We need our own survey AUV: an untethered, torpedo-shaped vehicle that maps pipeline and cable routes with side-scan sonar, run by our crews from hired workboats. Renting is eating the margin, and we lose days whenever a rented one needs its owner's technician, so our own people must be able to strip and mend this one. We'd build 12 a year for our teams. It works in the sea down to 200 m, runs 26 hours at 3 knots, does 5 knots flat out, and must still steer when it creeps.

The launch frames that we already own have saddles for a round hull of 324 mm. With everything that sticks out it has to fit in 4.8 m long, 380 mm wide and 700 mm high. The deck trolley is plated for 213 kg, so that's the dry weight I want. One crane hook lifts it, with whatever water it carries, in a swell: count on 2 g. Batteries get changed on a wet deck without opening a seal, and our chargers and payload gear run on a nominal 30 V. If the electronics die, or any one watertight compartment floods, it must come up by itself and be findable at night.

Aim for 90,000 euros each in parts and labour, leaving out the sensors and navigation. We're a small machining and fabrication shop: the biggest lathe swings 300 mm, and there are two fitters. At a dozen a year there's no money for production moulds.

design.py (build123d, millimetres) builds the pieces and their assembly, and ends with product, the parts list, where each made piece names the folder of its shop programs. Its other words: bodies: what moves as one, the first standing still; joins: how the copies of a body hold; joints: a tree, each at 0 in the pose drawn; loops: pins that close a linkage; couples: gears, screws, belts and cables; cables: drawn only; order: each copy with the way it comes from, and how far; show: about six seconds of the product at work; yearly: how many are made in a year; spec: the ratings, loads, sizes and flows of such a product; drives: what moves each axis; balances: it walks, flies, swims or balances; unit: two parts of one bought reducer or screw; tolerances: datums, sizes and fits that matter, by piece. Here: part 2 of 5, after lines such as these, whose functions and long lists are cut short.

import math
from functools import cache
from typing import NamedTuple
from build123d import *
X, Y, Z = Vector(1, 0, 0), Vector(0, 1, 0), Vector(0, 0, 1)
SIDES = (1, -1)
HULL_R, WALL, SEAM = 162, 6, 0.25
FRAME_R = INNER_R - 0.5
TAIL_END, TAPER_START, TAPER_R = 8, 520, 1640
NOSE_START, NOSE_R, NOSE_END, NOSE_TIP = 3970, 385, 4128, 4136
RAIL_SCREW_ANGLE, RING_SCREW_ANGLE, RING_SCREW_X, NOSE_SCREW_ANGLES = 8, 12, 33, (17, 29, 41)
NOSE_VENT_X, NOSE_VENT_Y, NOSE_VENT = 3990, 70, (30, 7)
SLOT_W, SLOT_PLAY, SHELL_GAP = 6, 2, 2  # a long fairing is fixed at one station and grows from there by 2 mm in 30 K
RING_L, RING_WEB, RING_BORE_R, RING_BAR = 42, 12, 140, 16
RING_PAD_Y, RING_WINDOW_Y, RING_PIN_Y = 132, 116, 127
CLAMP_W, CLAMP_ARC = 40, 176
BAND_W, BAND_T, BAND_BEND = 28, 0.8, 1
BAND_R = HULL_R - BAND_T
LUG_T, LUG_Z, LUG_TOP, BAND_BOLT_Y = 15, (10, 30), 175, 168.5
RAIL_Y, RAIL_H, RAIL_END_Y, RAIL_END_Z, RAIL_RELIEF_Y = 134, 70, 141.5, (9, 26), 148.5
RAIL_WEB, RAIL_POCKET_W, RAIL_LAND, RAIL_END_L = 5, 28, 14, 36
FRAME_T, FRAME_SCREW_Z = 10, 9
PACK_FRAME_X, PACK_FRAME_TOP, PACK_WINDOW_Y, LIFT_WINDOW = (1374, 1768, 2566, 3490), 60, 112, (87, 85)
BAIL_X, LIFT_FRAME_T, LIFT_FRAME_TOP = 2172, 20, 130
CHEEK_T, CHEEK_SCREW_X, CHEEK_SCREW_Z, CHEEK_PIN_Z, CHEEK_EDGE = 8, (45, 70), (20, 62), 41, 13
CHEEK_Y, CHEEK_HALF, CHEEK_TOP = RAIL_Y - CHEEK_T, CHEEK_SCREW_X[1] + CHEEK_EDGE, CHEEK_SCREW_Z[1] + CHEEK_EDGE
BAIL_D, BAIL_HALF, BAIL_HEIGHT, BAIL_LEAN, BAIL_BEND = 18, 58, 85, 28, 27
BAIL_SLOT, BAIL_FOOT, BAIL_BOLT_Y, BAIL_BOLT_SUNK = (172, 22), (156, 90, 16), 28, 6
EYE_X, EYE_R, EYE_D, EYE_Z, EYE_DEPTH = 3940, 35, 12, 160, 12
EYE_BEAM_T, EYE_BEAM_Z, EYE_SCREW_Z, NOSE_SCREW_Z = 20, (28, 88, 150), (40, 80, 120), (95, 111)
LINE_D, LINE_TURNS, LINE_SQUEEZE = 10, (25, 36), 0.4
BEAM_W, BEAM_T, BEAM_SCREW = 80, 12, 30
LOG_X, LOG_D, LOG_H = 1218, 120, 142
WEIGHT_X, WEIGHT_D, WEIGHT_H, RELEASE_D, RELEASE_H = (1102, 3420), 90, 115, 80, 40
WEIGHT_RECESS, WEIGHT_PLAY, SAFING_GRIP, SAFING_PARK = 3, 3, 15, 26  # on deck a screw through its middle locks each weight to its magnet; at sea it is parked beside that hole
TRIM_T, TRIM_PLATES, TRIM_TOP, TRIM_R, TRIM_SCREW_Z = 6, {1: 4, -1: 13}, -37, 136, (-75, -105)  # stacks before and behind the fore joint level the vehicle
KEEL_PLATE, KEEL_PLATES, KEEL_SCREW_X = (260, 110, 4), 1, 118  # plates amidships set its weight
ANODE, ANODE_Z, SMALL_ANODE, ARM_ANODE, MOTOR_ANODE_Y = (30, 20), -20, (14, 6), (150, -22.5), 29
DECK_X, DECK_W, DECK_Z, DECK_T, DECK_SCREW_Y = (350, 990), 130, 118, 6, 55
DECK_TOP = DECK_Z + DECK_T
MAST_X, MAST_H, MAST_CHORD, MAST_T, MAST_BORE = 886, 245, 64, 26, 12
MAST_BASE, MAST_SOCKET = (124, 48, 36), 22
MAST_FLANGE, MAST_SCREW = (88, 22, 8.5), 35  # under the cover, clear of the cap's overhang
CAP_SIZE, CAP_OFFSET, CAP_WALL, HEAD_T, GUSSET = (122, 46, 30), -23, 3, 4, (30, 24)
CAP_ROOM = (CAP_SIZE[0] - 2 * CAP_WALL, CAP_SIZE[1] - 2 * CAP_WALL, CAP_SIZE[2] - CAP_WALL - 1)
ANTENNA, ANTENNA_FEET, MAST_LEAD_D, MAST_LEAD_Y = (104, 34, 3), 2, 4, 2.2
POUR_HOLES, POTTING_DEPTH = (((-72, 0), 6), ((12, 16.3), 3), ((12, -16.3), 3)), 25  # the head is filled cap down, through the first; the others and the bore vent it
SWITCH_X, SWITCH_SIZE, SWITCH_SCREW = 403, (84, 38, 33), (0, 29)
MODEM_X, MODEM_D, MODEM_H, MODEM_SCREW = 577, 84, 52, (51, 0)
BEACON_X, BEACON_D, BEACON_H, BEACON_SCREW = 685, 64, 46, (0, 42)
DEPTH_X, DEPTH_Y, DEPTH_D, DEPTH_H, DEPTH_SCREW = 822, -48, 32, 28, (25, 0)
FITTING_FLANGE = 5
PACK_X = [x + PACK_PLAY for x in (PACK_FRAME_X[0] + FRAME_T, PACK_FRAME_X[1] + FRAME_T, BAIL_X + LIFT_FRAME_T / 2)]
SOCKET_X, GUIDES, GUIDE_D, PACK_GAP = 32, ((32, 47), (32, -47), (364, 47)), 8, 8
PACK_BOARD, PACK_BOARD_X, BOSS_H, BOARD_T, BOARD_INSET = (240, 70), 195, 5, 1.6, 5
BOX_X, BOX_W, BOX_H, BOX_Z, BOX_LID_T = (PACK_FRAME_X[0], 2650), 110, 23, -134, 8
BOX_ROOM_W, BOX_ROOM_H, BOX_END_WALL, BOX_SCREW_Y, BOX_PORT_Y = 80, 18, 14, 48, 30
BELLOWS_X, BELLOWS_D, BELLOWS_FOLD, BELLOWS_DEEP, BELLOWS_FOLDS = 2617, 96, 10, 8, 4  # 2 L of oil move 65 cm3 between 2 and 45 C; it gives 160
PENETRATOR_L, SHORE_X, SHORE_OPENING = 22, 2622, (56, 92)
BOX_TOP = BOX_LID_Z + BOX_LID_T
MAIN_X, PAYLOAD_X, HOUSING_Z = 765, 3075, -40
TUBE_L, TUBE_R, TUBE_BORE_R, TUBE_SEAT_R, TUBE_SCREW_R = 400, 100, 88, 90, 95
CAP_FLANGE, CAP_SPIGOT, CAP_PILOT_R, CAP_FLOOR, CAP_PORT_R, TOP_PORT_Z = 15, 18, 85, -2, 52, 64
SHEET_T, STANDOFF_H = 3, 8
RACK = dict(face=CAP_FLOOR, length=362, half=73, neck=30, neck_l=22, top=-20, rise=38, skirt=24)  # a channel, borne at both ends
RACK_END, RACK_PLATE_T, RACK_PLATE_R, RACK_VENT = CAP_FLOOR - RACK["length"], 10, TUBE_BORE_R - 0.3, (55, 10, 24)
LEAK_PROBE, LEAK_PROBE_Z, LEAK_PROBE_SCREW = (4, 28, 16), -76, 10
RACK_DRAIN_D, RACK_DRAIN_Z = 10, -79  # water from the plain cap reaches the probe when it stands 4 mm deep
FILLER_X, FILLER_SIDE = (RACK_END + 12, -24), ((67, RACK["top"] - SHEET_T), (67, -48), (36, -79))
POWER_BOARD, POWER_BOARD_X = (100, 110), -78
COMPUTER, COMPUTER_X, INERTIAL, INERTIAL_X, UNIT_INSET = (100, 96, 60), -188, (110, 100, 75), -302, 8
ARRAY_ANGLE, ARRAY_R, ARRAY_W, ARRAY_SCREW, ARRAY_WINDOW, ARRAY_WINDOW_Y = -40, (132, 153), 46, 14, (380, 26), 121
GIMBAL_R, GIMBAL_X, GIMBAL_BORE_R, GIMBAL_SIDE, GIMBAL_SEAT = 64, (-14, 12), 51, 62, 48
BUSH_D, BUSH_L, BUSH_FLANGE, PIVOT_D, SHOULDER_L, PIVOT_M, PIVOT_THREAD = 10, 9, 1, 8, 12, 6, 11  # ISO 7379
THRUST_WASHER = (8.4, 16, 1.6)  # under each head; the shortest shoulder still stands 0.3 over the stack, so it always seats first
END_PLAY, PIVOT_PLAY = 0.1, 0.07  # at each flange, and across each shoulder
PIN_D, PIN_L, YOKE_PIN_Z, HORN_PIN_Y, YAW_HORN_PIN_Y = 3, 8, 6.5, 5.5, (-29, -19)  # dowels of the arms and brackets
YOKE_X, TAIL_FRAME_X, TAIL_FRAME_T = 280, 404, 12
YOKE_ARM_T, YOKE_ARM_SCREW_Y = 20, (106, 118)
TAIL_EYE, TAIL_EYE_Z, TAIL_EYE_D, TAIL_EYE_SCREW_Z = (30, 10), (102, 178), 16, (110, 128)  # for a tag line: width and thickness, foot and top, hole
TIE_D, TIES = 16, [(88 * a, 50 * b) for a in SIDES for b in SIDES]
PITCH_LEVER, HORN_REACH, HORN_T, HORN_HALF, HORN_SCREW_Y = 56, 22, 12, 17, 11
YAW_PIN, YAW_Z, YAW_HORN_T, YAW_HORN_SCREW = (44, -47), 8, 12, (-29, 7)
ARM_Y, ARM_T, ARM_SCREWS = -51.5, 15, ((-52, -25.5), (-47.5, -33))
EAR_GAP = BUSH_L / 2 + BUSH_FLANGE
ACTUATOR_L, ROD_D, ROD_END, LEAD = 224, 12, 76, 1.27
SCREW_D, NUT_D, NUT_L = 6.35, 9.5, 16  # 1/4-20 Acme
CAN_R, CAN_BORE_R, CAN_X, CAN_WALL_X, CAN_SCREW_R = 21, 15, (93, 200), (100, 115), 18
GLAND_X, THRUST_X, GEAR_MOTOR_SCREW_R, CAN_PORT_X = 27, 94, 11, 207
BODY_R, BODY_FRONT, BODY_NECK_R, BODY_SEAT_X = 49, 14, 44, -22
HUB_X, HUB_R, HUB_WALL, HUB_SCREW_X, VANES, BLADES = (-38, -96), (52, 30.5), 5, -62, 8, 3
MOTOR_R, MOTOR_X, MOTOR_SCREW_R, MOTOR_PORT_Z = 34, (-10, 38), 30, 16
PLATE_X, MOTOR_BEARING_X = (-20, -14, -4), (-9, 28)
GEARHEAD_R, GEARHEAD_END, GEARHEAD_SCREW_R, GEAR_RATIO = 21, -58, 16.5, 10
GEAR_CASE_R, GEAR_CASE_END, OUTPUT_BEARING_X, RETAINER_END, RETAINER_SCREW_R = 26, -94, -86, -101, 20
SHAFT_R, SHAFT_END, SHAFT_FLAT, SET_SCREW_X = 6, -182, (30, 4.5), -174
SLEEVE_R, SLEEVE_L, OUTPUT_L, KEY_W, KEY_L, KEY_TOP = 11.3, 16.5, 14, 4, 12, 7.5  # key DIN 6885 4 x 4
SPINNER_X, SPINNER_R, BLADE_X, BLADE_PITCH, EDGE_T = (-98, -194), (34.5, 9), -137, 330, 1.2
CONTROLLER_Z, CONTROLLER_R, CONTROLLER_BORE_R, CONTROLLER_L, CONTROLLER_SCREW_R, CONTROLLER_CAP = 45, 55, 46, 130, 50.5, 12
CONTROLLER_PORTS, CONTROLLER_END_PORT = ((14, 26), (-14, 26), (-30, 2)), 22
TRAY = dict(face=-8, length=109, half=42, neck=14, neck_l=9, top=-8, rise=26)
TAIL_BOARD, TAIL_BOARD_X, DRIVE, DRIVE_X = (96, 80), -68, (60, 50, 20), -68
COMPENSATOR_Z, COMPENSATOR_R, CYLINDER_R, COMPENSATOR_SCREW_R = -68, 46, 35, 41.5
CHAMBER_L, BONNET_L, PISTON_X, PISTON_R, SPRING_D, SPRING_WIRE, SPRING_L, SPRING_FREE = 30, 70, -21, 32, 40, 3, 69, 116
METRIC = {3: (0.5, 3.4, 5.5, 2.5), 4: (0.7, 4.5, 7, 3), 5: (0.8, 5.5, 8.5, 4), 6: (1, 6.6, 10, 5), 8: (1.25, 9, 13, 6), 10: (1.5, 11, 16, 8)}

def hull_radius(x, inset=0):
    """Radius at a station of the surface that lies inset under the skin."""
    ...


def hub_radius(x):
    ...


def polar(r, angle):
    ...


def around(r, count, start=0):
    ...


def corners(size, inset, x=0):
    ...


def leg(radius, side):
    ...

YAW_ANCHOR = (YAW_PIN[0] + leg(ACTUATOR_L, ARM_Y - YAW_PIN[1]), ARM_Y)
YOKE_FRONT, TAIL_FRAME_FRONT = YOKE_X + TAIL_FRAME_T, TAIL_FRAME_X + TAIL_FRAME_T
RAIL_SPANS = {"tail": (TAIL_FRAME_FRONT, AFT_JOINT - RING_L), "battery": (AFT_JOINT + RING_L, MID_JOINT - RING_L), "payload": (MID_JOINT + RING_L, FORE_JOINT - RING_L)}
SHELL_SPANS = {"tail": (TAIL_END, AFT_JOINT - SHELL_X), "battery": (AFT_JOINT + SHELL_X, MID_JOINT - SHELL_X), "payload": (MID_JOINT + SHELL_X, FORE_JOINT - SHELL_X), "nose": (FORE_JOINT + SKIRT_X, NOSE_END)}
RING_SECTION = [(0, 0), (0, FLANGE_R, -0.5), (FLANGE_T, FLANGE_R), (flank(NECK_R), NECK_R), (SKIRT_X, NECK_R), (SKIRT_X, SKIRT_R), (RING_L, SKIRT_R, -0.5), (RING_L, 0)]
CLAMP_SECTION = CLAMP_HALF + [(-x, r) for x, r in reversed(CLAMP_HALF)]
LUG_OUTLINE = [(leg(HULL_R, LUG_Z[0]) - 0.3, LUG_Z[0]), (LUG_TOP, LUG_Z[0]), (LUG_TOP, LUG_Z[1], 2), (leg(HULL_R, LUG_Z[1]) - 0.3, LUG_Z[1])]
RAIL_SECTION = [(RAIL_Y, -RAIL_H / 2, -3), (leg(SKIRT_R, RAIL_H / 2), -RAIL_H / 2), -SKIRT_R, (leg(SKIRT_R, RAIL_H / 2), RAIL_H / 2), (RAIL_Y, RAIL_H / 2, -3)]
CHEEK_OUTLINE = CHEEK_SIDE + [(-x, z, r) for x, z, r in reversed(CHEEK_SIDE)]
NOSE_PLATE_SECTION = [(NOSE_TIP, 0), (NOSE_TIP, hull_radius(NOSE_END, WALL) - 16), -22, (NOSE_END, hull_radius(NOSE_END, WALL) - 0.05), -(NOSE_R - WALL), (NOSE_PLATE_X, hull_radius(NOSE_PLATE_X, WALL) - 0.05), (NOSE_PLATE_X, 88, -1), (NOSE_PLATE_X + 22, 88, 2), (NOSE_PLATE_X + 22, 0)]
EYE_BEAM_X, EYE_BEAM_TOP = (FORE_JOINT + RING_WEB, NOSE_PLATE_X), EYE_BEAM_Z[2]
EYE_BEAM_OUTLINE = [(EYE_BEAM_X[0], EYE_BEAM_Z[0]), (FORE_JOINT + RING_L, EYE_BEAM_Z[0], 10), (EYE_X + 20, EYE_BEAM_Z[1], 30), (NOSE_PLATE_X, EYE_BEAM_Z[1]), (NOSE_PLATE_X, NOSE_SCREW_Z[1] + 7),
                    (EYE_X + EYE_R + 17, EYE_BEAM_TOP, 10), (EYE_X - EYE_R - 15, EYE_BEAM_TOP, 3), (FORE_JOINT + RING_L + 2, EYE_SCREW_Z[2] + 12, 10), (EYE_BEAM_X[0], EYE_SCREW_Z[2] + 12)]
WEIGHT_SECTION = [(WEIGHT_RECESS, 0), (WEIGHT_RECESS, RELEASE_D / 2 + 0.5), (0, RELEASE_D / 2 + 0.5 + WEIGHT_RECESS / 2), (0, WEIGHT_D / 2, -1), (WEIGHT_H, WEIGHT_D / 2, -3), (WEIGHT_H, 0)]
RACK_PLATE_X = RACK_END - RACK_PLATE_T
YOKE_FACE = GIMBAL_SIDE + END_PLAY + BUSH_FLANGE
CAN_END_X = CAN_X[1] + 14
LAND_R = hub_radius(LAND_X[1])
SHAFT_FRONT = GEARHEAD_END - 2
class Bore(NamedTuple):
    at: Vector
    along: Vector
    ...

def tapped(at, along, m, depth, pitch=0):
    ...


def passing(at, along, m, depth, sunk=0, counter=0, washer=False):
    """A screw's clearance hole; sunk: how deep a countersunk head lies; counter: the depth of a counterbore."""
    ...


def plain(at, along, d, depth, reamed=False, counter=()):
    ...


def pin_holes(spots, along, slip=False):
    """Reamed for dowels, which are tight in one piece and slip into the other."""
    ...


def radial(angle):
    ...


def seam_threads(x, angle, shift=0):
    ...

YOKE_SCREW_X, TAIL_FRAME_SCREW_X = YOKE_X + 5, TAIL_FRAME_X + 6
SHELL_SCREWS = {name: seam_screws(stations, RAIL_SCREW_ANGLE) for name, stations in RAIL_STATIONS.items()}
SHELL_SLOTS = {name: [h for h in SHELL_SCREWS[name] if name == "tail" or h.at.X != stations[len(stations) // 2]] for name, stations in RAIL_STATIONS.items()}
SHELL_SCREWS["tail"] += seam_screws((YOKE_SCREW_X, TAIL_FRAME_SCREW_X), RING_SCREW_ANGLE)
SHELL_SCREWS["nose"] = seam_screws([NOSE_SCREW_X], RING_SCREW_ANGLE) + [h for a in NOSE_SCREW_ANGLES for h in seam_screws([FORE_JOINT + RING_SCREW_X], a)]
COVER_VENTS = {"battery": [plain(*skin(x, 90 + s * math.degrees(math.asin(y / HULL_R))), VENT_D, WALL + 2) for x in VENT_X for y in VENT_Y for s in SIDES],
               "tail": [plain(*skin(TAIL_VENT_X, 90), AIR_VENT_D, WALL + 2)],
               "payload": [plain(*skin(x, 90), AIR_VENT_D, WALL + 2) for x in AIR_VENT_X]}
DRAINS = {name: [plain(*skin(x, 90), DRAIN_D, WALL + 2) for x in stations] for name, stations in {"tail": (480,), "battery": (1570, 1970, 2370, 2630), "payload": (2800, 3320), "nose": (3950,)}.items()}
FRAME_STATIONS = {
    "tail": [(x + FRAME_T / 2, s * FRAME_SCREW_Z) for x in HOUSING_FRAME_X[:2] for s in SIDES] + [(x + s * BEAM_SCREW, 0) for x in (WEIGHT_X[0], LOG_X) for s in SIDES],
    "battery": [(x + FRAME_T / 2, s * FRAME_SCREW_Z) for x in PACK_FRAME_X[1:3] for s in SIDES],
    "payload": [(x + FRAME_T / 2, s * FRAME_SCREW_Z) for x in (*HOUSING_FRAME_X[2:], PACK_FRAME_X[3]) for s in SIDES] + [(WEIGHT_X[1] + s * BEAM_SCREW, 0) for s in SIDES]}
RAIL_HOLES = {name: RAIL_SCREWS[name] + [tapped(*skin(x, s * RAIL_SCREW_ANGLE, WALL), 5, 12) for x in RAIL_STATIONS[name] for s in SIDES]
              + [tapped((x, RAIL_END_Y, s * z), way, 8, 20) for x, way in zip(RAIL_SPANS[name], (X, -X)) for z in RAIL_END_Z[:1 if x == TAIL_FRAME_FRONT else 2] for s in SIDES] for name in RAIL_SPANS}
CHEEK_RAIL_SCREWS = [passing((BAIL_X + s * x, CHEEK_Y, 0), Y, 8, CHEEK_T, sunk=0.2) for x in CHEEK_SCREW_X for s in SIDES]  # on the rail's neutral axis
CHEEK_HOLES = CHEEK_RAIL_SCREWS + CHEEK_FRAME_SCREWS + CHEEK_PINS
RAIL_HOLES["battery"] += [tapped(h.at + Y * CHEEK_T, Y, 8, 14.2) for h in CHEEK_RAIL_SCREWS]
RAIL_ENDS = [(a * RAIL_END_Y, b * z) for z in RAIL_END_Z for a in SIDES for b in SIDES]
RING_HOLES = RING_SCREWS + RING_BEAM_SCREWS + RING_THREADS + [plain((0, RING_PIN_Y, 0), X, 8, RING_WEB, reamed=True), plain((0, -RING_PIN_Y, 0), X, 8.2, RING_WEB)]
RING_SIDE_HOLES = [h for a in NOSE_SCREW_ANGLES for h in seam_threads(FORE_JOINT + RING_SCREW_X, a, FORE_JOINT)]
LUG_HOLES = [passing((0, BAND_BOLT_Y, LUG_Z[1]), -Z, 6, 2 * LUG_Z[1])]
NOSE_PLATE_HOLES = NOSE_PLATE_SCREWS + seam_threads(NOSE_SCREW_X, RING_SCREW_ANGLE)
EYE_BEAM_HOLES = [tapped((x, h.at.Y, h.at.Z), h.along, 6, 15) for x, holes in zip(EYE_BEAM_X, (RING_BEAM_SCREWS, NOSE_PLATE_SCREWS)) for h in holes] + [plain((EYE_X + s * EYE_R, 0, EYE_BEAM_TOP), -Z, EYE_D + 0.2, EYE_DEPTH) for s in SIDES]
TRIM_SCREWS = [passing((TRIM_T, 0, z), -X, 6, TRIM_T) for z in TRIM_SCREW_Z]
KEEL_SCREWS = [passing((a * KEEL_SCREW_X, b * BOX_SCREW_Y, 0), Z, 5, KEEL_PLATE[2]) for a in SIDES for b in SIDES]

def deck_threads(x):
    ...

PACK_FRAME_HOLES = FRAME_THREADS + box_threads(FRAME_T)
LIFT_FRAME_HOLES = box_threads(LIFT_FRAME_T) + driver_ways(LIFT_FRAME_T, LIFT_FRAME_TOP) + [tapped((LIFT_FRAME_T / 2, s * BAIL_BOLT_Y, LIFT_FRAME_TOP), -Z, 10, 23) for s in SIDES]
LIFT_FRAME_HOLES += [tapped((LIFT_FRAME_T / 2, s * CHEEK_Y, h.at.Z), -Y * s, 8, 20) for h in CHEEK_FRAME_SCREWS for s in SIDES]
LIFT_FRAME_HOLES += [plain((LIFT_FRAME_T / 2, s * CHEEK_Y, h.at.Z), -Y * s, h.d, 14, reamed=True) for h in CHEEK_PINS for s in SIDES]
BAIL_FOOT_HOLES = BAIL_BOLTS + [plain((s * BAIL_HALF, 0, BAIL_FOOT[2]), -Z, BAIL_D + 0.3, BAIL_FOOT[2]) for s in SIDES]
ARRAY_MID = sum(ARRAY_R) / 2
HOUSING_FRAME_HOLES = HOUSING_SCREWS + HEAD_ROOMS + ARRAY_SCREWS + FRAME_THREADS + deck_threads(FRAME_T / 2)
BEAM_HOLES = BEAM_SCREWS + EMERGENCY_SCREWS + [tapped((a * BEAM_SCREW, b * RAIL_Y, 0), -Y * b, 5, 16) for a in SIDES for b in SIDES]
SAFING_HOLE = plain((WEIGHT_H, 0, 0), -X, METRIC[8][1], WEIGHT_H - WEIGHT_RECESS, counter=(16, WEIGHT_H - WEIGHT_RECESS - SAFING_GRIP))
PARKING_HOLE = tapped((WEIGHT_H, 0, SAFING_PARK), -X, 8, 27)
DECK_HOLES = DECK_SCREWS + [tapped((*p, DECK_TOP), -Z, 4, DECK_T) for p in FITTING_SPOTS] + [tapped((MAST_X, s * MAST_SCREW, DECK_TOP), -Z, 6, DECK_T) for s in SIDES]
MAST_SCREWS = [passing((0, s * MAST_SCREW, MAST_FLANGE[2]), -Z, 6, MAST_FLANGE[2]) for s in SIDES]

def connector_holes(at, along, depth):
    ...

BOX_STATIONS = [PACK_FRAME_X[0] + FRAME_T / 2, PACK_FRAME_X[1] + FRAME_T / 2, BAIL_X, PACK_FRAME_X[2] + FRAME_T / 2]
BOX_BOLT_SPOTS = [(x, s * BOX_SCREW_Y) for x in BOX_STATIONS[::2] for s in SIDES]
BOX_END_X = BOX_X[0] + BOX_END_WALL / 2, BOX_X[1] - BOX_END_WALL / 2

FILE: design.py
BOX_SCREW_SPOTS = ([(a + (b - a) * k / 4, s * BOX_SCREW_Y) for a, b in zip(BOX_STATIONS, BOX_STATIONS[1:]) for k in (1, 2, 3) for s in SIDES]
                   + [(x, s * BOX_SCREW_Y) for x in (*BOX_STATIONS[1::2], BOX_END_X[1]) for s in SIDES] + [(x, 0) for x in BOX_END_X])
KEEL_X = [(a + b) / 2 for a, b in zip(BOX_STATIONS[1:], BOX_STATIONS[2:])]
BOX_PORTS = [tapped((x, s * BOX_PORT_Y, BOX_Z + BOX_H / 2), way, 12, BOX_END_WALL, 1.5) for x, way in zip(BOX_X, (X, -X)) for s in SIDES]
BOX_SHORE, BOX_FILLER = (tapped((SHORE_X, s * BOX_W / 2, BOX_Z + BOX_H / 2), -Y * s, 12, (BOX_W - BOX_ROOM_W) / 2, 1.5) for s in SIDES)
BOX_BELLOWS = tapped((BELLOWS_X, 0, BOX_TOP), -Z, 12, BOX_LID_T, 1.5)
BOX_HOLES = BOX_PORTS + [BOX_SHORE, BOX_FILLER] + [tapped(h.at + Vector(x, 0, BOX_Z), Z, 5, 17) for x in KEEL_X for h in KEEL_SCREWS] + [passing((*p, BOX_Z + BOX_H), -Z, 5, BOX_H) for p in BOX_BOLT_SPOTS] + [tapped((*p, BOX_Z + BOX_H), -Z, 5, 14) for p in BOX_SCREW_SPOTS]
BOX_LID_HOLES = ([passing((*p, BOX_TOP), -Z, 5, BOX_LID_T) for p in BOX_BOLT_SPOTS + BOX_SCREW_SPOTS] + [BOX_BELLOWS] + [h for x in PACK_X for h in connector_holes((x + SOCKET_X, 0, BOX_TOP), -Z, BOX_LID_T)]
                 + [plain((x + u, v, BOX_TOP), -Z, GUIDE_D, BOX_LID_T, reamed=True) for x in PACK_X for u, v in GUIDES])


def flange_screws(tray):
    return [passing((tray["face"] - SHEET_T, s * (tray["neck"] - 7), tray["top"] + tray["rise"] - 8), X, 4, SHEET_T) for s in SIDES]


TUBE_HOLES = [tapped((s * TUBE_L / 2, *p), -X * s, 5, 14) for s in SIDES for p in around(TUBE_SCREW_R, 8)]
CAP_SCREWS = [passing((CAP_FLANGE, *p), -X, 5, CAP_FLANGE) for p in around(TUBE_SCREW_R, 4)]
CAP_PORTS = [tapped((CAP_FLANGE, *p), -X, 12, CAP_FLANGE - CAP_FLOOR, 1.5) for p in (*around(CAP_PORT_R, 5, -90), (0, TOP_PORT_Z))]
CAP_HOLES = CAP_SCREWS + CAP_PORTS + [passing((CAP_FLANGE, *p), -X, 5, CAP_FLANGE) for p in around(TUBE_SCREW_R, 4, 45)] + [tapped(h.at + X * SHEET_T, X, 4, 8) for h in flange_screws(RACK)]
UNIT_SCREWS = [passing((*p, RACK["top"] - SHEET_T), Z, 4, SHEET_T) for p in corners(COMPUTER, UNIT_INSET, COMPUTER_X) + corners(INERTIAL, UNIT_INSET, INERTIAL_X)]
RACK_POSTS = [tapped((*p, RACK["top"]), -Z, 3, SHEET_T) for p in corners(POWER_BOARD, BOARD_INSET, POWER_BOARD_X)]
FILLER_HOLES = [plain((h.at.X, h.at.Y, FILLER_SIDE[0][1]), -Z, 9, FILLER_SIDE[0][1] - FILLER_SIDE[2][1]) for h in UNIT_SCREWS + RACK_POSTS]
RACK_PLATE_SCREWS = [passing((RACK_PLATE_X, h.at.Y, RACK["top"] - RACK["skirt"] + 8), X, 4, RACK_PLATE_T) for h in flange_screws(RACK)]
RACK_SOCKET = tapped((RACK_PLATE_X, 0, TOP_PORT_Z), X, 20, RACK_PLATE_T, 1.5)
PROBE_SCREWS = [passing((LEAK_PROBE[0], s * LEAK_PROBE_SCREW, 0), -X, 3, LEAK_PROBE[0]) for s in SIDES]
RACK_PLATE_HOLES = RACK_PLATE_SCREWS + [RACK_SOCKET, plain((RACK_PLATE_X, 0, RACK_DRAIN_Z), X, RACK_DRAIN_D, RACK_PLATE_T)] + [plain((RACK_PLATE_X, s * RACK_VENT[0], RACK_VENT[1]), X, RACK_VENT[2], RACK_PLATE_T) for s in SIDES]
RACK_PLATE_HOLES += [tapped((RACK_END, h.at.Y, LEAK_PROBE_Z), -X, 3, RACK_PLATE_T) for h in PROBE_SCREWS]
RACK_HOLES = UNIT_SCREWS + RACK_POSTS + flange_screws(RACK) + [tapped(h.at + X * RACK_PLATE_T, X, 4, SHEET_T) for h in RACK_PLATE_SCREWS]
DRIVE_SCREWS = [passing((*p, TRAY["top"]), -Z, 3, SHEET_T) for p in corners(DRIVE, 5, DRIVE_X)]
TRAY_POSTS = [tapped((*p, TRAY["top"]), -Z, 3, SHEET_T) for p in corners(TAIL_BOARD, BOARD_INSET, TAIL_BOARD_X)]
TRAY_HOLES = DRIVE_SCREWS + TRAY_POSTS + flange_screws(TRAY)

CONTROLLER_SPOTS, COMPENSATOR_SPOTS = around(CONTROLLER_SCREW_R, 6), around(COMPENSATOR_SCREW_R, 6)
CONTROLLER_SCREWS = [passing((YOKE_X, y, z + CONTROLLER_Z), X, 4, TAIL_FRAME_T, counter=5) for y, z in CONTROLLER_SPOTS]
YOKE_ARM_SCREWS = [passing((YOKE_FRONT, s * y, 0), -X, 6, TAIL_FRAME_T) for s in SIDES for y in YOKE_ARM_SCREW_Y]
ANCHOR_SCREWS = [passing((YOKE_FRONT, s * HORN_SCREW_Y, -PITCH_LEVER), -X, 4, TAIL_FRAME_T) for s in SIDES]
TIE_SCREWS = [passing((x, *p), way, 6, TAIL_FRAME_T) for x, way in ((YOKE_X, X), (TAIL_FRAME_FRONT, -X)) for p in TIES]
YOKE_ARM_PINS, HORN_PINS = [(YOKE_X, sum(YOKE_ARM_SCREW_Y) / 2, s * YOKE_PIN_Z) for s in SIDES], [(0, s * HORN_PIN_Y, 0) for s in SIDES]
YAW_HORN_PINS = [(MOTOR_X[1], y, 0) for y in YAW_HORN_PIN_Y]
CLOSER_WAYS = [plain((YOKE_X, y, z + CONTROLLER_Z), X, 7.5, TAIL_FRAME_T) for y, z in around(CONTROLLER_SCREW_R, 3, 30)]  # over the can's closing screws, so that it opens in place
YOKE_FRAME_HOLES = CLOSER_WAYS + CONTROLLER_SCREWS + YOKE_ARM_SCREWS + ANCHOR_SCREWS + TIE_SCREWS[:4] + seam_threads(YOKE_SCREW_X, RING_SCREW_ANGLE)
YOKE_FRAME_HOLES += pin_holes([(x, s * y, z) for x, y, z in YOKE_ARM_PINS for s in SIDES] + [(YOKE_X, y, -PITCH_LEVER) for _, y, _ in HORN_PINS], X, slip=True)
TAIL_EYE_SCREWS = [passing((YOKE_FRONT + TAIL_EYE[1], 0, z), -X, 6, TAIL_EYE[1]) for z in TAIL_EYE_SCREW_Z]
YOKE_FRAME_HOLES += [tapped(h.at - X * TAIL_EYE[1], -X, 6, TAIL_FRAME_T) for h in TAIL_EYE_SCREWS]
TAIL_RAIL_SCREWS = [passing((TAIL_FRAME_X, *p), X, 8, TAIL_FRAME_T) for p in RAIL_ENDS[:4]]
COMPENSATOR_SCREWS = [passing((TAIL_FRAME_FRONT, y, z + COMPENSATOR_Z), -X, 4, TAIL_FRAME_T) for y, z in COMPENSATOR_SPOTS]
TAIL_FRAME_HOLES = TAIL_RAIL_SCREWS + COMPENSATOR_SCREWS + TIE_SCREWS[4:] + seam_threads(TAIL_FRAME_SCREW_X, RING_SCREW_ANGLE) + deck_threads(TAIL_FRAME_SCREW_X)
TIE_L = TAIL_FRAME_X - YOKE_FRONT
TIE_SECTION = [(0, 0), (0, TIE_D / 2, -0.5), (TIE_L, TIE_D / 2, -0.5), (TIE_L, 0)]
TIE_HOLES = [tapped((x, 0, 0), way, 6, 15) for x, way in ((0, X), (TIE_L, -X))]
YOKE_ARM_HOLES = [plain((0, YOKE_FACE + BUSH_L, 0), -Y, BUSH_D, BUSH_L, reamed=True)] + [tapped((YOKE_X, y, 0), -X, 6, 15) for y in YOKE_ARM_SCREW_Y] + pin_holes(YOKE_ARM_PINS, -X)
GIMBAL_SCREWS = [passing((GIMBAL_X[0], *p), X, 4, GIMBAL_X[1] - GIMBAL_X[0]) for p in (*((s * HORN_SCREW_Y, -PITCH_LEVER) for s in SIDES), *ARM_SCREWS)]
GIMBAL_HOLES = (GIMBAL_SCREWS + [tapped((0, s * GIMBAL_SIDE, 0), -Y * s, PIVOT_M, GIMBAL_SIDE - GIMBAL_BORE_R + 0.5) for s in SIDES]
                + [plain((0, 0, s * GIMBAL_R), -Z * s, BUSH_D, GIMBAL_R - GIMBAL_SEAT, reamed=True, counter=(THRUST_WASHER[1] + 1, GIMBAL_R - GIMBAL_SEAT - BUSH_L)) for s in SIDES]
                + pin_holes([(GIMBAL_X[1], y, -PITCH_LEVER) for _, y, _ in HORN_PINS], -X, slip=True))
HORN_HOLES = [tapped((0, s * HORN_SCREW_Y, 0), X, 4, 10.5) for s in SIDES] + [tapped((HORN_REACH, -HORN_HALF, 0), Y, PIVOT_M, HORN_HALF - EAR_GAP)] + pin_holes(HORN_PINS, X)
YAW_HORN_SCREWS = [passing((MOTOR_X[1] + YAW_HORN_T, YAW_HORN_SCREW[0], s * YAW_HORN_SCREW[1]), -X, 4, YAW_HORN_T) for s in SIDES]
YAW_HORN_HOLES = YAW_HORN_SCREWS + [tapped((*YAW_PIN, YAW_Z - EAR_GAP), -Z, PIVOT_M, 14.5)] + pin_holes(YAW_HORN_PINS, X)
ARM_ANODE_HOLE, MOTOR_ANODE_HOLE = tapped((ARM_ANODE[0], ARM_Y + ARM_T / 2, ARM_ANODE[1]), -Y, 4, ARM_T), tapped((MOTOR_X[1], MOTOR_ANODE_Y, 0), -X, 4, 12)
ARM_HOLES = [ARM_ANODE_HOLE] + [tapped((GIMBAL_X[1], *p), X, 4, 11) for p in ARM_SCREWS] + [tapped((*YAW_ANCHOR, YAW_Z - EAR_GAP), -Z, PIVOT_M, PIVOT_THREAD + 1.5)]

CAN_SPOTS = around(CAN_SCREW_R, 4, 45)
ROD_HOLES = [plain((0, 0, BUSH_L / 2), -Z, BUSH_D, BUSH_L, reamed=True), plain((ROD_END, 0, 0), -X, 7, 49), plain((ROD_END, 0, 0), -X, NUT_D, NUT_L + 0.5, reamed=True)]
LEAD_SCREW_HOLES = [plain((111, 0, 0), -X, 6, 13, reamed=True), tapped((106, 0, 7.5), -Z, 3, 5.5)]
GUIDE_TUBE_SCREWS = [passing((87, *p), X, 3, CAN_X[0] - 87) for p in CAN_SPOTS]
GEAR_MOTOR_SCREWS = [passing((CAN_WALL_X[0], *p), X, 3, CAN_WALL_X[1] - CAN_WALL_X[0], sunk=0.2) for p in around(GEAR_MOTOR_SCREW_R, 4)]
CAN_OIL_WAY = plain((CAN_WALL_X[0], *polar(11.9, 45)), X, 6, CAN_WALL_X[1] - CAN_WALL_X[0])  # from beside the motor to the screw
CAN_HOLES = GEAR_MOTOR_SCREWS + [CAN_OIL_WAY] + [tapped((x, *p), way, 3, 8) for x, way in zip(CAN_X, (X, -X)) for p in CAN_SPOTS]
CAN_END_SCREWS = [passing((CAN_END_X, *p), -X, 3, CAN_END_X - CAN_X[1]) for p in CAN_SPOTS]
CAN_PORT = tapped((CAN_PORT_X, 0, CAN_R - 1.5), -Z, 8, 13, 1)
CAN_END_HOLES = CAN_END_SCREWS + [plain((ACTUATOR_L, 0, BUSH_L / 2), -Z, BUSH_D, BUSH_L, reamed=True), CAN_PORT]

MOTOR_SPOTS = around(MOTOR_SCREW_R, 4, 45)
BODY_SEAT = GIMBAL_SEAT - BUSH_FLANGE - END_PLAY
HUB_ANGLES, SET_SCREW_ANGLES = [360 * k / VANES for k in range(VANES)], [30 + 360 * k / BLADES for k in range(BLADES)]
BODY_HOLES = ([tapped((0, 0, s * BODY_SEAT), -Z * s, PIVOT_M, BODY_SEAT - MOTOR_R + 0.5) for s in SIDES] + [tapped((BODY_SEAT_X, *p), -X, 4, 12) for p in MOTOR_SPOTS]
              + [tapped(X * HUB_SCREW_X + radial(a) * LAND_R, -radial(a), 4, 10) for a in HUB_ANGLES])
HUB_SCREWS = [Bore(X * HUB_SCREW_X + radial(a) * (hub_radius(HUB_SCREW_X) + HUB_WALL + 2), -radial(a), 4.5, HUB_WALL + 4, counter=(8.5, 3.5)) for a in HUB_ANGLES]
MOTOR_SCREWS = [passing((MOTOR_X[1], *p), -X, 4, MOTOR_X[1] - MOTOR_X[0]) for p in MOTOR_SPOTS]
MOTOR_PORT = tapped((MOTOR_X[1], 0, MOTOR_PORT_Z), -X, 10, 10, 1)
MOTOR_CAN_HOLES = MOTOR_SCREWS + [MOTOR_PORT, MOTOR_ANODE_HOLE] + pin_holes(YAW_HORN_PINS, -X, slip=True) + [tapped(h.at - X * YAW_HORN_T, -X, 4, 10) for h in YAW_HORN_SCREWS]
GEARHEAD_SCREWS = [passing((PLATE_X[2], *p), -X, 3, PLATE_X[2] - PLATE_X[0], counter=6) for p in around(GEARHEAD_SCREW_R, 4)]
INTERFACE_HOLES = GEARHEAD_SCREWS + [passing((MOTOR_X[0], *p), -X, 4, MOTOR_X[0] - PLATE_X[1]) for p in MOTOR_SPOTS] + [plain((PLATE_X[2], *polar(10.5, 45)), -X, 3, PLATE_X[2] - PLATE_X[0])]
RETAINER_SCREWS = [passing((RETAINER_END, *p), X, 3, GEAR_CASE_END - RETAINER_END, sunk=0.1) for p in around(RETAINER_SCREW_R, 4)]
GEAR_CASE_HOLES = [passing((PLATE_X[1], *p), -X, 4, PLATE_X[1] - BODY_SEAT_X) for p in MOTOR_SPOTS] + [tapped((GEAR_CASE_END, h.at.Y, h.at.Z), X, 3, 7) for h in RETAINER_SCREWS]
KEYWAY_R, KEYWAY_L = KEY_TOP + 0.3, KEY_L + 1.5
SHAFT_HOLES = [plain((SHAFT_FRONT, 0, 0), -X, 2 * SHAFT_R, OUTPUT_L + 1, reamed=True), tapped((SHAFT_END, 0, 0), X, 5, 13)]
INSERT_D, INSERT_L, INSERT_TOP = 5, 6, 13
INSERT_HOLES = [plain(X * SET_SCREW_X + radial(a) * (INSERT_TOP + 2), -radial(a), 4.4, 11, counter=(INSERT_D, INSERT_L + 2)) for a in SET_SCREW_ANGLES]
PROPELLER_SCREW = passing((SPINNER_X[1], 0, 0), X, 5, SHAFT_END - SPINNER_X[1], counter=6)

CONTROLLER_HOSES = [tapped((CONTROLLER_CAP, *p), -X, 12, CONTROLLER_CAP - TRAY["face"], 1.5) for p in CONTROLLER_PORTS]
CONTROLLER_CLOSERS = [passing((CONTROLLER_CAP, *p), -X, 3, CONTROLLER_CAP, sunk=0.1) for p in around(CONTROLLER_SCREW_R, 3, 30)]
CONTROLLER_CAP_HOLES = CONTROLLER_HOSES + CONTROLLER_CLOSERS + [passing((CONTROLLER_CAP, *p), -X, 4, CONTROLLER_CAP) for p in CONTROLLER_SPOTS] + [tapped(h.at + X * SHEET_T, X, 4, 8) for h in flange_screws(TRAY)]
CONTROLLER_SOCKET, CONTROLLER_INLET = tapped((-CONTROLLER_L, 0, CONTROLLER_END_PORT), X, 12, 10, 1.5), tapped((-CONTROLLER_L, 0, -CONTROLLER_END_PORT), X, 10, 10, 1)
CONTROLLER_FILLER = tapped((-CONTROLLER_L, 28, 0), X, 12, 10, 1.5)

CONTROLLER_CAN_HOLES = [CONTROLLER_SOCKET, CONTROLLER_INLET, CONTROLLER_FILLER] + [tapped((0, *p), -X, 4, 13) for p in CONTROLLER_SPOTS] + [tapped(h.at - X * CONTROLLER_CAP, -X, 3, 10) for h in CONTROLLER_CLOSERS]
CHAMBER_PORT = tapped((0, 0, 0), -X, 10, 10, 1)
CHAMBER_CLOSERS = [passing((0, *p), -X, 3, CHAMBER_L, sunk=0.1) for p in around(COMPENSATOR_SCREW_R, 3, 30)]
CHAMBER_HOLES = [CHAMBER_PORT] + CHAMBER_CLOSERS + [passing((0, *p), -X, 4, CHAMBER_L) for p in COMPENSATOR_SPOTS]
BONNET_HOLES = [tapped((-CHAMBER_L, *p), -X, 4, 12) for p in COMPENSATOR_SPOTS] + [tapped(h.at - X * CHAMBER_L, -X, 3, 12) for h in CHAMBER_CLOSERS]


# ---- Modelling aids
def aim(at, way):
    """The place at a point whose z points along way."""
    way = Vector(way)
    return Location(Plane(at, x_dir=Y if abs(way.X) > 0.99 else X - way * way.X, z_dir=way))


def outline(points, plane=Plane.XY):
    """The face inside a list of corners."""
    spots = [p for p in points if isinstance(p, tuple)]
    arcs = {sum(isinstance(p, tuple) for p in points[:k]) - 1: r for k, r in enumerate(points) if not isinstance(r, tuple)}
    with BuildSketch(plane) as sketch:
        with BuildLine():
            for k, (a, b) in enumerate(zip(spots, spots[1:] + spots[:1])):
                RadiusArc(a[:2], b[:2], arcs[k]) if k in arcs else Line(a[:2], b[:2])
        make_face()
        for x, y, size in (p for p in spots if len(p) == 3):
            corner = sketch.vertices().sort_by_distance((x, y, 0))[0]
            fillet(corner, size) if size > 0 else chamfer(corner, -size)
    return sketch.sketch


def turned(section, grooves=()):
    revolve(outline(section), Axis.X)
    for x, width, r in grooves:
        revolve(outline([(x, r), (x + width, r), (x + width, r + 10), (x, r + 10)]), Axis.X, mode=Mode.SUBTRACT)


@cache
def hole_shape(d, depth, thread, thread_depth, pitch, sink, counter, reamed):
    """What the drill, tap and counterbore take away, from 1 mm above the face."""
    if sink:
        mouth = [(sink / 2 + 1, 1), (d / 2, (d - sink) / 2)]
    elif counter:
        mouth = [(counter[0] / 2, 1), (counter[0] / 2, -counter[1]), (d / 2, -counter[1])]
    elif thread:
        mouth = [(thread / 2, 1), (thread / 2, -thread_depth), (d / 2, -thread_depth)]
    else:
        mouth = [(d / 2, 1)]
    with BuildPart() as hole:
        revolve(outline([(0, 1), *mouth, (d / 2, -depth), (0, -depth - 0.3 * d)], Plane.XZ), Axis.Z)
    return hole.part


def drilled(holes):
    add([aim(h.at, -h.along) * hole_shape(*h[2:]) for h in holes], mode=Mode.SUBTRACT)


@cache
def slot_shape(sink, depth):
    """A countersunk hole, drawn out along x."""
    half = [(sink / 2 + 1, 1), (SLOT_W / 2, (SLOT_W - sink) / 2), (SLOT_W / 2, -depth)]
    with BuildPart() as cut:
        extrude(outline(half + [(-y, z) for y, z in reversed(half)], Plane.YZ), SLOT_PLAY, both=True)
        add([Pos(s * SLOT_PLAY, 0, 0) * hole_shape(SLOT_W, depth, 0, 0, 0, sink, (), False) for s in SIDES])
    return cut.part


def block(x, y, z, mode=Mode.ADD):
    """A box between pairs of limits."""
    with Locations((sum(x) / 2, sum(y) / 2, sum(z) / 2)):
        Box(abs(x[1] - x[0]), abs(y[1] - y[0]), abs(z[1] - z[0]), mode=mode)


def both(half):
    return -half, half


def disc(d, z0, z1, at=(0, 0), mode=Mode.ADD):
    with Locations((*at, (z0 + z1) / 2)):
        Cylinder(d / 2, abs(z1 - z0), mode=mode)


def hexagon(flats, z0, z1, mode=Mode.ADD):
    extrude(outline(around(flats / math.sqrt(3), 6), Plane.XY.offset(z0)), z1 - z0, dir=Z, mode=mode)


def slot(size, at=(0, 0), z=0):
    with BuildSketch(Plane.XY.offset(z)) as sketch:
        with Locations(at):
            SlotOverall(*size[:2]) if size[0] > size[1] else Circle(size[0] / 2)
    return sketch.sketch


def rounded(x, y, r, plane=Plane.XY):
    return outline([(x[0], y[0], r), (x[1], y[0], r), (x[1], y[1], r), (x[0], y[1], r)], plane)


def hull_line(x0, x1, inset):
    """The hull's side line from aft to fore."""
    ends = (x0, hull_radius(x0, inset)), (x1, hull_radius(x1, inset))
    if x1 <= TAPER_START:
        return [ends[0], TAPER_R - inset, ends[1]]
    if x0 < TAPER_START:
        return [ends[0], TAPER_R - inset, (TAPER_START, HULL_R - inset), ends[1]]
    return [ends[0], (NOSE_START, HULL_R - inset), NOSE_R - inset, ends[1]] if x1 > NOSE_START else list(ends)


def hull_solid(x0, x1, inset, mode=Mode.ADD):
    revolve(outline([(x0, 0), *hull_line(x0, x1, inset), (x1, 0)]), Axis.X, mode=mode)


# ---- Fairings. Each half is drawn crown up, as it lies on its forming tool; openings are (size, place).
OPENINGS = {
    "tail cover": [((MAST_BASE[0] + 3, MAST_BASE[1] + 2), (MAST_X, 0)), ((TAIL_EYE[0] + 6,) * 2, (YOKE_FRONT + TAIL_EYE[1] / 2, 0)), ((SWITCH_SIZE[0] + 2, SWITCH_SIZE[1] + 2), (SWITCH_X, 0)), ((MODEM_D + 2,) * 2, (MODEM_X, 0)), ((BEACON_D + 2,) * 2, (BEACON_X, 0)), ((DEPTH_D + 3,) * 2, (DEPTH_X, DEPTH_Y))],
    "tail tray": [((LOG_D + 4,) * 2, (LOG_X, 0)), ((WEIGHT_D + 2 * WEIGHT_PLAY,) * 2, (WEIGHT_X[0], 0))],
    "battery cover": [(BAIL_SLOT, (BAIL_X, 0))],
    "battery tray": [((SHORE_OPENING[0],) * 2, (SHORE_X, -SHORE_OPENING[1]))],
    "payload tray": [((WEIGHT_D + 2 * WEIGHT_PLAY,) * 2, (WEIGHT_X[1], 0))] + [((ARRAY_WINDOW[0] + 2, ARRAY_WINDOW[1] + 2), (PAYLOAD_X, s * ARRAY_WINDOW_Y)) for s in SIDES],
    "nose cover": [((2 * EYE_R + EYE_D + 4, EYE_D + 4), (EYE_X, 0))] + [(NOSE_VENT, (NOSE_VENT_X, s * NOSE_VENT_Y)) for s in SIDES]}


def fairing_holes(section, half):
    return [h for h in SHELL_SCREWS[section] if h not in SHELL_SLOTS.get(section, [])] + (DRAINS if half == "tray" else COVER_VENTS).get(section, [])


def fairing(section, half):
    x0, x1 = SHELL_SPANS[section]
    inside = [p if isinstance(p, tuple) else -p for p in reversed(hull_line(x0, x1, WALL))]
    with BuildPart() as shell:
        revolve(outline(hull_line(x0, x1, 0) + inside), Axis.X, 180)
        split(bisect_by=Plane.XY.offset(SEAM))
        for size, at in OPENINGS.get(f"{section} {half}", []):
            extrude(slot(size, at), 2 * HULL_R, mode=Mode.SUBTRACT)
        drilled(fairing_holes(section, half))
        for h in SHELL_SLOTS.get(section, []):
            add(aim(h.at, -h.along) * slot_shape(h.sink, h.depth), mode=Mode.SUBTRACT)
    return shell.part


def make_tail_cover():
    return fairing("tail", "cover")


def make_tail_tray():
    return fairing("tail", "tray")


def make_battery_cover():
    return fairing("battery", "cover")


def make_battery_tray():
    return fairing("battery", "tray")


def make_payload_cover():
    return fairing("payload", "cover")


def make_payload_tray():
    return fairing("payload", "tray")


def make_nose_cover():
    return fairing("nose", "cover")


def make_nose_tray():
    return fairing("nose", "tray")


def make_nose_plate():
    with BuildPart() as plate:
        turned(NOSE_PLATE_SECTION)
        drilled(NOSE_PLATE_HOLES)
    return plate.part


# ---- Section joints
def make_joint_ring():
    # Milled, since it is wider than the lathe's swing
    with BuildPart() as ring:
        turned(RING_SECTION)
        with BuildSketch(Plane.YZ.offset(RING_WEB)) as room:
            Circle(RING_BORE_R)
            Rectangle(2 * RING_PAD_Y, 2 * HULL_R, mode=Mode.INTERSECT)
            fillet(room.vertices().filter_by(lambda v: abs(v.Y) > 1), 12)
        extrude(amount=RING_L, mode=Mode.SUBTRACT)
        with BuildSketch(Plane.YZ) as windows:
            Circle(RING_BORE_R)
            Rectangle(2 * RING_WINDOW_Y, 2 * HULL_R, mode=Mode.INTERSECT)
            Rectangle(2 * RING_BAR, 2 * HULL_R, mode=Mode.SUBTRACT)
            fillet(windows.vertices(), 9)
        extrude(amount=RING_WEB, mode=Mode.SUBTRACT)
        drilled(RING_HOLES + RING_SIDE_HOLES)
    return ring.part


def make_clamp_shell():
    with BuildPart() as shell:
        revolve(outline(CLAMP_SECTION), Axis.X, CLAMP_ARC)
    return shell.part


def make_band():
    def face_of_band(r, z, bend):
        return [(LUG_TOP, z), (leg(r, z), z, bend), -r, (-r, 0), -r, (leg(r, z), -z, bend), (LUG_TOP, -z)]

    inside = [p if isinstance(p, tuple) else -p for p in reversed(face_of_band(BAND_R, LUG_Z[0] - BAND_T, BAND_BEND + BAND_T))]
    with BuildPart() as band:
        extrude(outline(face_of_band(HULL_R, LUG_Z[0], BAND_BEND) + inside, Plane.YZ), BAND_W / 2, both=True)
        lug = extrude(outline(LUG_OUTLINE, Plane.YZ), LUG_T / 2, both=True)
        mirror(lug, Plane.XY)
        drilled(LUG_HOLES)
    return band.part


# ---- Skeleton
def rail_pockets(section):
    """Between the ends, the frames and the cheek's screws, where a rail needs only its web."""
    x0, x1 = RAIL_SPANS[section]
    lands = {x for x, _ in FRAME_STATIONS[section]} | {h.at.X for h in CHEEK_RAIL_SCREWS if x0 < h.at.X < x1} | ({BAIL_X} if x0 < BAIL_X < x1 else set())
    stops = [x0 + RAIL_END_L - RAIL_LAND, *sorted(lands), x1 - RAIL_END_L + RAIL_LAND]
    return [rounded((a + RAIL_LAND, b - RAIL_LAND), both(RAIL_POCKET_W / 2), 8, Plane.XZ.offset(-RAIL_Y - RAIL_WEB)) for a, b in zip(stops, stops[1:]) if b - a > 5 * RAIL_LAND]


def rail(section):
    x0, x1 = RAIL_SPANS[section]
    with BuildPart() as bar:
        extrude(outline(RAIL_SECTION, Plane.YZ.offset(x0)), x1 - x0, dir=X)
        if x0 < TAPER_START:  # relieved where the tail narrows
            block((x0, TAPER_START), (RAIL_RELIEF_Y, HULL_R), both(RAIL_H), Mode.SUBTRACT)
        for pocket in rail_pockets(section):
            extrude(pocket, HULL_R - RAIL_Y, dir=Y, mode=Mode.SUBTRACT)
        drilled(RAIL_HOLES[section])
    return bar.part


def make_tail_rail():
    return rail("tail")


def make_battery_rail():
    return rail("battery")


def make_payload_rail():
    return rail("payload")


def frame_blank(top, t, drop_in=False):
    """A disc with a flat top and a notch for each rail; one that drops in between the rails is notched right down."""
    extrude(slot((2 * FRAME_R,) * 2).moved(Location(Plane.YZ)), t, dir=X)
    block((0, t), both(HULL_R), (top, HULL_R), Mode.SUBTRACT)
    low, high = both(RAIL_H / 2 + 0.15)
    for s in SIDES:
        extrude(rounded(sorted((s * RAIL_Y, s * (HULL_R + 10))), (-HULL_R if drop_in else low, high), 3, Plane.YZ), t, dir=X, mode=Mode.SUBTRACT)


def pack_window(half, top):
    side = [(BOX_W / 2 + 0.4, BOX_Z), (BOX_W / 2 + 0.4, BOX_TOP, 8), (half, -60, 20), (half, top, 30)]
    return outline(side + [(-p[0], *p[1:]) for p in reversed(side)], Plane.YZ)


def make_pack_frame():
    """Open at the top, so that a pack slides through it."""
    with BuildPart() as frame:
        frame_blank(PACK_FRAME_TOP, FRAME_T)
        extrude(pack_window(PACK_WINDOW_Y, HULL_R), FRAME_T, dir=X, mode=Mode.SUBTRACT)
        drilled(PACK_FRAME_HOLES)
    return frame.part


def make_lifting_frame():
    with BuildPart() as frame:
        extrude(slot((2 * FRAME_R,) * 2).moved(Location(Plane.YZ)), LIFT_FRAME_T, dir=X)
        block((0, LIFT_FRAME_T), both(CHEEK_Y), (-HULL_R, LIFT_FRAME_TOP), Mode.INTERSECT)
        extrude(pack_window(*LIFT_WINDOW), LIFT_FRAME_T, dir=X, mode=Mode.SUBTRACT)
        drilled(LIFT_FRAME_HOLES)
    return frame.part


def make_lifting_cheek():
    with BuildPart() as cheek:
        extrude(outline(CHEEK_OUTLINE, Plane((BAIL_X, RAIL_Y, 0), x_dir=X, z_dir=-Y)), CHEEK_T, dir=-Y)
        drilled(CHEEK_HOLES)
    return cheek.part


def make_housing_frame():
    with BuildPart() as frame:
        frame_blank(DECK_Z, FRAME_T, drop_in=True)
        with BuildSketch(Plane.YZ):
            with Locations((0, HOUSING_Z)):
                Circle(CAP_PILOT_R)
            with Locations((0, 80)):
                SlotOverall(160, 32)
            for angle in (ARRAY_ANGLE, 180 - ARRAY_ANGLE):  # a sonar's lead drops in from the rim
                with Locations(Pos(*polar(FRAME_R, angle)) * Rot(0, 0, angle)):
                    SlotCenterToCenter(2 * (FRAME_R - ARRAY_MID), FRAME_T)
        extrude(amount=FRAME_T, mode=Mode.SUBTRACT)
        drilled(HOUSING_FRAME_HOLES)
    return frame.part


def make_cross_beam():
    with BuildPart() as beam:
        Box(BEAM_W, 2 * RAIL_Y, BEAM_T)
        drilled(BEAM_HOLES)
    return beam.part


def make_deck():
    with BuildPart() as deck:
        extrude(rounded(DECK_X, both(DECK_W / 2), 8, Plane.XY.offset(DECK_Z)), DECK_T, dir=Z)
        drilled(DECK_HOLES)
    return deck.part


BAIL_APEX = HULL_R + BAIL_HEIGHT - BAIL_D / 2 - LIFT_FRAME_TOP
BAIL_SLANT = (BAIL_HALF - BAIL_BEND) / math.sin(math.radians(BAIL_LEAN))
BAIL_LEG = BAIL_APEX - BAIL_BEND - BAIL_SLANT * math.cos(math.radians(BAIL_LEAN))


def make_bail():
    with BuildPart() as bail:
        with BuildLine(Plane.XZ) as path:
            run = Line((-BAIL_HALF, 0), (-BAIL_HALF, BAIL_LEG))
            for turn, straight in ((BAIL_LEAN, BAIL_SLANT), (180 - 2 * BAIL_LEAN, BAIL_SLANT), (BAIL_LEAN, BAIL_LEG)):
                run = JernArc(run @ 1, run % 1, BAIL_BEND, -turn)
                run = Line(run @ 1, run @ 1 + (run % 1) * straight)
        sweep(slot((BAIL_D,) * 2, (-BAIL_HALF, 0)), path.line)
    return bail.part


def make_bail_foot():
    with BuildPart() as foot:
        length, width, t = BAIL_FOOT
        extrude(outline([(-length / 2, -20, 8), (0, -width / 2 - 3, 30), (length / 2, -20, 8), (length / 2, 20, 8), (0, width / 2 + 3, 30), (-length / 2, 20, 8)]), t, dir=Z)
        drilled(BAIL_FOOT_HOLES)
    return foot.part


EYE_LEG = EYE_Z - EYE_BEAM_TOP + EYE_DEPTH


def make_nose_eye():
    with BuildPart() as eye:
        with BuildLine(Plane.XZ) as path:
            Line((-EYE_R, -EYE_LEG), (-EYE_R, 0))
            CenterArc((0, 0), EYE_R, 0, 180)
            Line((EYE_R, 0), (EYE_R, -EYE_LEG))
        sweep(slot((EYE_D,) * 2, (-EYE_R, 0), -EYE_LEG), path.line)
    return eye.part


def make_eye_beam():
    with BuildPart() as beam:
        extrude(outline(EYE_BEAM_OUTLINE, Plane.XZ), EYE_BEAM_T / 2, both=True)
        drilled(EYE_BEAM_HOLES)
    return beam.part


def make_recovery_line():
    """Two turns drawn tight round the eye's aft leg, and the loops that a hook takes."""
    with BuildPart() as line:
        with Locations([Rot(0, angle, 0) * Pos(-EYE_R, 0, 0) for angle in LINE_TURNS]):
            Torus(EYE_D / 2 + LINE_D / 2 - LINE_SQUEEZE, LINE_D / 2)
        with Locations(Pos(-EYE_R - 24, 0, 23) * Rot(90, 0, 0)):
            Torus(14, LINE_D / 2 + 0.5)
        with Locations(Pos(-EYE_R - 22, -14, 7.5) * Rot(8, 0, 0)):
            Torus(12, LINE_D / 2 - 0.3)
    return line.part


def make_trim_weight():
    with BuildPart() as weight:
        with BuildSketch(Plane.YZ) as plate:
            Circle(TRIM_R)
            with Locations((0, TRIM_TOP)):
                Rectangle(2 * TRIM_R + 2, TRIM_R, align=(Align.CENTER, Align.MAX), mode=Mode.INTERSECT)
            fillet(plate.vertices(), 6)
        extrude(amount=TRIM_T)
        drilled(TRIM_SCREWS)
    return weight.part


def make_keel_weight():
    with BuildPart() as weight:
        extrude(rounded(both(KEEL_PLATE[0] / 2), both(KEEL_PLATE[1] / 2), 6), KEEL_PLATE[2], dir=Z)
        drilled(KEEL_SCREWS)
    return weight.part


def anode(size, m):
    d, height = size
    return lathe_piece([(0, METRIC[m][1] / 2), (0, d / 2), (height, d / 2, height / 5), (height, METRIC[m][1] / 2)])


def make_drop_weight():
    """Its recess goes over the magnet's rim, so that a knock can't slide it off."""
    with BuildPart() as weight:
        turned(WEIGHT_SECTION)
        drilled([SAFING_HOLE, PARKING_HOLE])
    return weight.part


# ---- Mast
def foil(nose, chord, t, z, grow=0):
    """A strut's section: an elliptic nose and a blunt, tapered tail."""
    crest, tail, half = nose - 0.4 * MAST_CHORD, nose - chord - grow, t / 2 + grow
    with BuildSketch(Plane.XY.offset(z)) as sketch:
        with BuildLine():
            Spline((tail, 2 + grow), (crest, half), (nose + grow, 0), (crest, -half), (tail, -2 - grow), tangents=[(1, 0.45), (1, 0), (0, -1), (-1, 0), (-1, 0.45)])
            Line((tail, -2 - grow), (tail, 2 + grow))
        make_face()
    return sketch.sketch


MAST_FOOT, MAST_TOP = MAST_BASE[2] - MAST_SOCKET, HULL_R + MAST_H - DECK_TOP


def make_mast():
    with BuildPart() as mast:
        extrude(foil(MAST_CHORD / 2, MAST_CHORD, MAST_T, MAST_FOOT), MAST_TOP - MAST_FOOT - GUSSET[1], dir=Z)
        loft([foil(MAST_CHORD / 2, MAST_CHORD + GUSSET[0] * k ** 2, MAST_T, MAST_TOP - GUSSET[1] * (1 - k)) for k in (0, 0.5, 1)])
        extrude(slot((CAP_ROOM[0] - 0.3, CAP_ROOM[1] - 0.3), (CAP_OFFSET, 0), MAST_TOP), HEAD_T)
        disc(MAST_BORE, 0, MAST_TOP + HEAD_T, mode=Mode.SUBTRACT)
        for at, d in POUR_HOLES:
            disc(d, MAST_TOP, MAST_TOP + HEAD_T, at, Mode.SUBTRACT)
    return mast.part


def make_mast_base():
    with BuildPart() as base:
        extrude(slot(MAST_BASE), MAST_BASE[2])
        chamfer(base.edges().group_by(Axis.Z)[-1], 1)
        extrude(foil(MAST_CHORD / 2, MAST_CHORD, MAST_T, MAST_FOOT, 0.15), MAST_SOCKET, dir=Z, mode=Mode.SUBTRACT)
        extrude(slot(MAST_FLANGE).rotate(Axis.Z, 90), MAST_FLANGE[2])
        block((-MAST_BORE / 2, MAST_BASE[0]), both(MAST_BORE / 2), (0, MAST_FOOT), Mode.SUBTRACT)  # cable way
        drilled(MAST_SCREWS)
    return base.part


def make_mast_cap():
    """Clear with a smoke tint, so that the strobe flashes through it all round."""
    with BuildPart() as cap:
        extrude(slot(CAP_SIZE), CAP_SIZE[2])
        fillet(cap.edges().group_by(Axis.Z)[-1], 7)
        extrude(slot(CAP_ROOM), CAP_ROOM[2], mode=Mode.SUBTRACT)
    return cap.part


def make_antenna():
    deck = ANTENNA_FEET + ANTENNA[2]
    with BuildPart() as module:
        extrude(slot(ANTENNA, z=ANTENNA_FEET), ANTENNA[2])
        for at in corners(ANTENNA, 11):  # feet, so that the resin runs under it
            disc(4, 0, ANTENNA_FEET, at)
        for x in (-32, 0):  # satellite patches
            block((x - 12, x + 12), both(12), (deck, deck + 7))
        disc(18, deck, deck + 15, (34, 0))  # strobe
    return module.part


def make_mast_potting():
    """Leaves no air in the head, so the sea's pressure bends nothing; it seals the leads in the bore too."""
    floor, module = MAST_TOP + HEAD_T, make_antenna()
    with BuildPart() as resin:
        extrude(slot(CAP_ROOM, (CAP_OFFSET, 0), floor), CAP_ROOM[2] - HEAD_T)
        for at, d in POUR_HOLES:
            disc(d, MAST_TOP, floor, at)
        disc(MAST_BORE, floor - POTTING_DEPTH, floor)
        add(Pos(CAP_OFFSET, 0, floor) * module, mode=Mode.SUBTRACT)
        for s in SIDES:
            disc(MAST_LEAD_D, floor - POTTING_DEPTH, floor + ANTENNA_FEET, (0, s * MAST_LEAD_Y), Mode.SUBTRACT)
    return resin.part


# ---- Bought sensors
def fitting_flange(screw):
    span = 2 * max(screw) + 12
    extrude(slot((span, 16)).rotate(Axis.Z, 90 if screw[1] else 0), FITTING_FLANGE)
    for s in SIDES:
        disc(METRIC[4][1], 0, FITTING_FLANGE, (s * screw[0], s * screw[1]), Mode.SUBTRACT)


def make_magnetic_switch():
    with BuildPart() as switch:
        extrude(slot(SWITCH_SIZE), SWITCH_SIZE[2])
        fillet(switch.edges().group_by(Axis.Z)[-1], 3)
        fitting_flange(SWITCH_SCREW)
    return switch.part


def transducer(d, height, screw, crown):
    with BuildPart() as unit:
        revolve(outline([(0, 0), (d / 2, 0), (d / 2, height - crown, -1), (0.4 * d, height - crown), (0.4 * d, height, 0.6 * crown), (0, height)], Plane.XZ), Axis.Z)
        fitting_flange(screw)
    return unit.part


def make_modem_transducer():
    return transducer(MODEM_D, MODEM_H, MODEM_SCREW, 12)


def make_tracking_transducer():
    return transducer(BEACON_D, BEACON_H, BEACON_SCREW, 6)


def make_depth_sensor():
    return transducer(DEPTH_D, DEPTH_H, DEPTH_SCREW, 2)


def hung_unit(d, height):
    disc(d, -height, 0)
    for p in around(BEAM_SCREW, 4, 45):
        disc(6, -12, 0, p, Mode.SUBTRACT)


def make_doppler_log():
    with BuildPart() as log:
        hung_unit(LOG_D, LOG_H)
        chamfer(log.edges().group_by(Axis.Z)[0], 6)
        for p in around(31, 4, 45):  # four beams
            disc(40, -LOG_H - 4, -LOG_H, p)
    return log.part


def make_weight_release():
    with BuildPart() as release:
        hung_unit(RELEASE_D, RELEASE_H)
        disc(8, -RELEASE_H, 14 - RELEASE_H, mode=Mode.SUBTRACT)  # for the safing screw
    return release.part
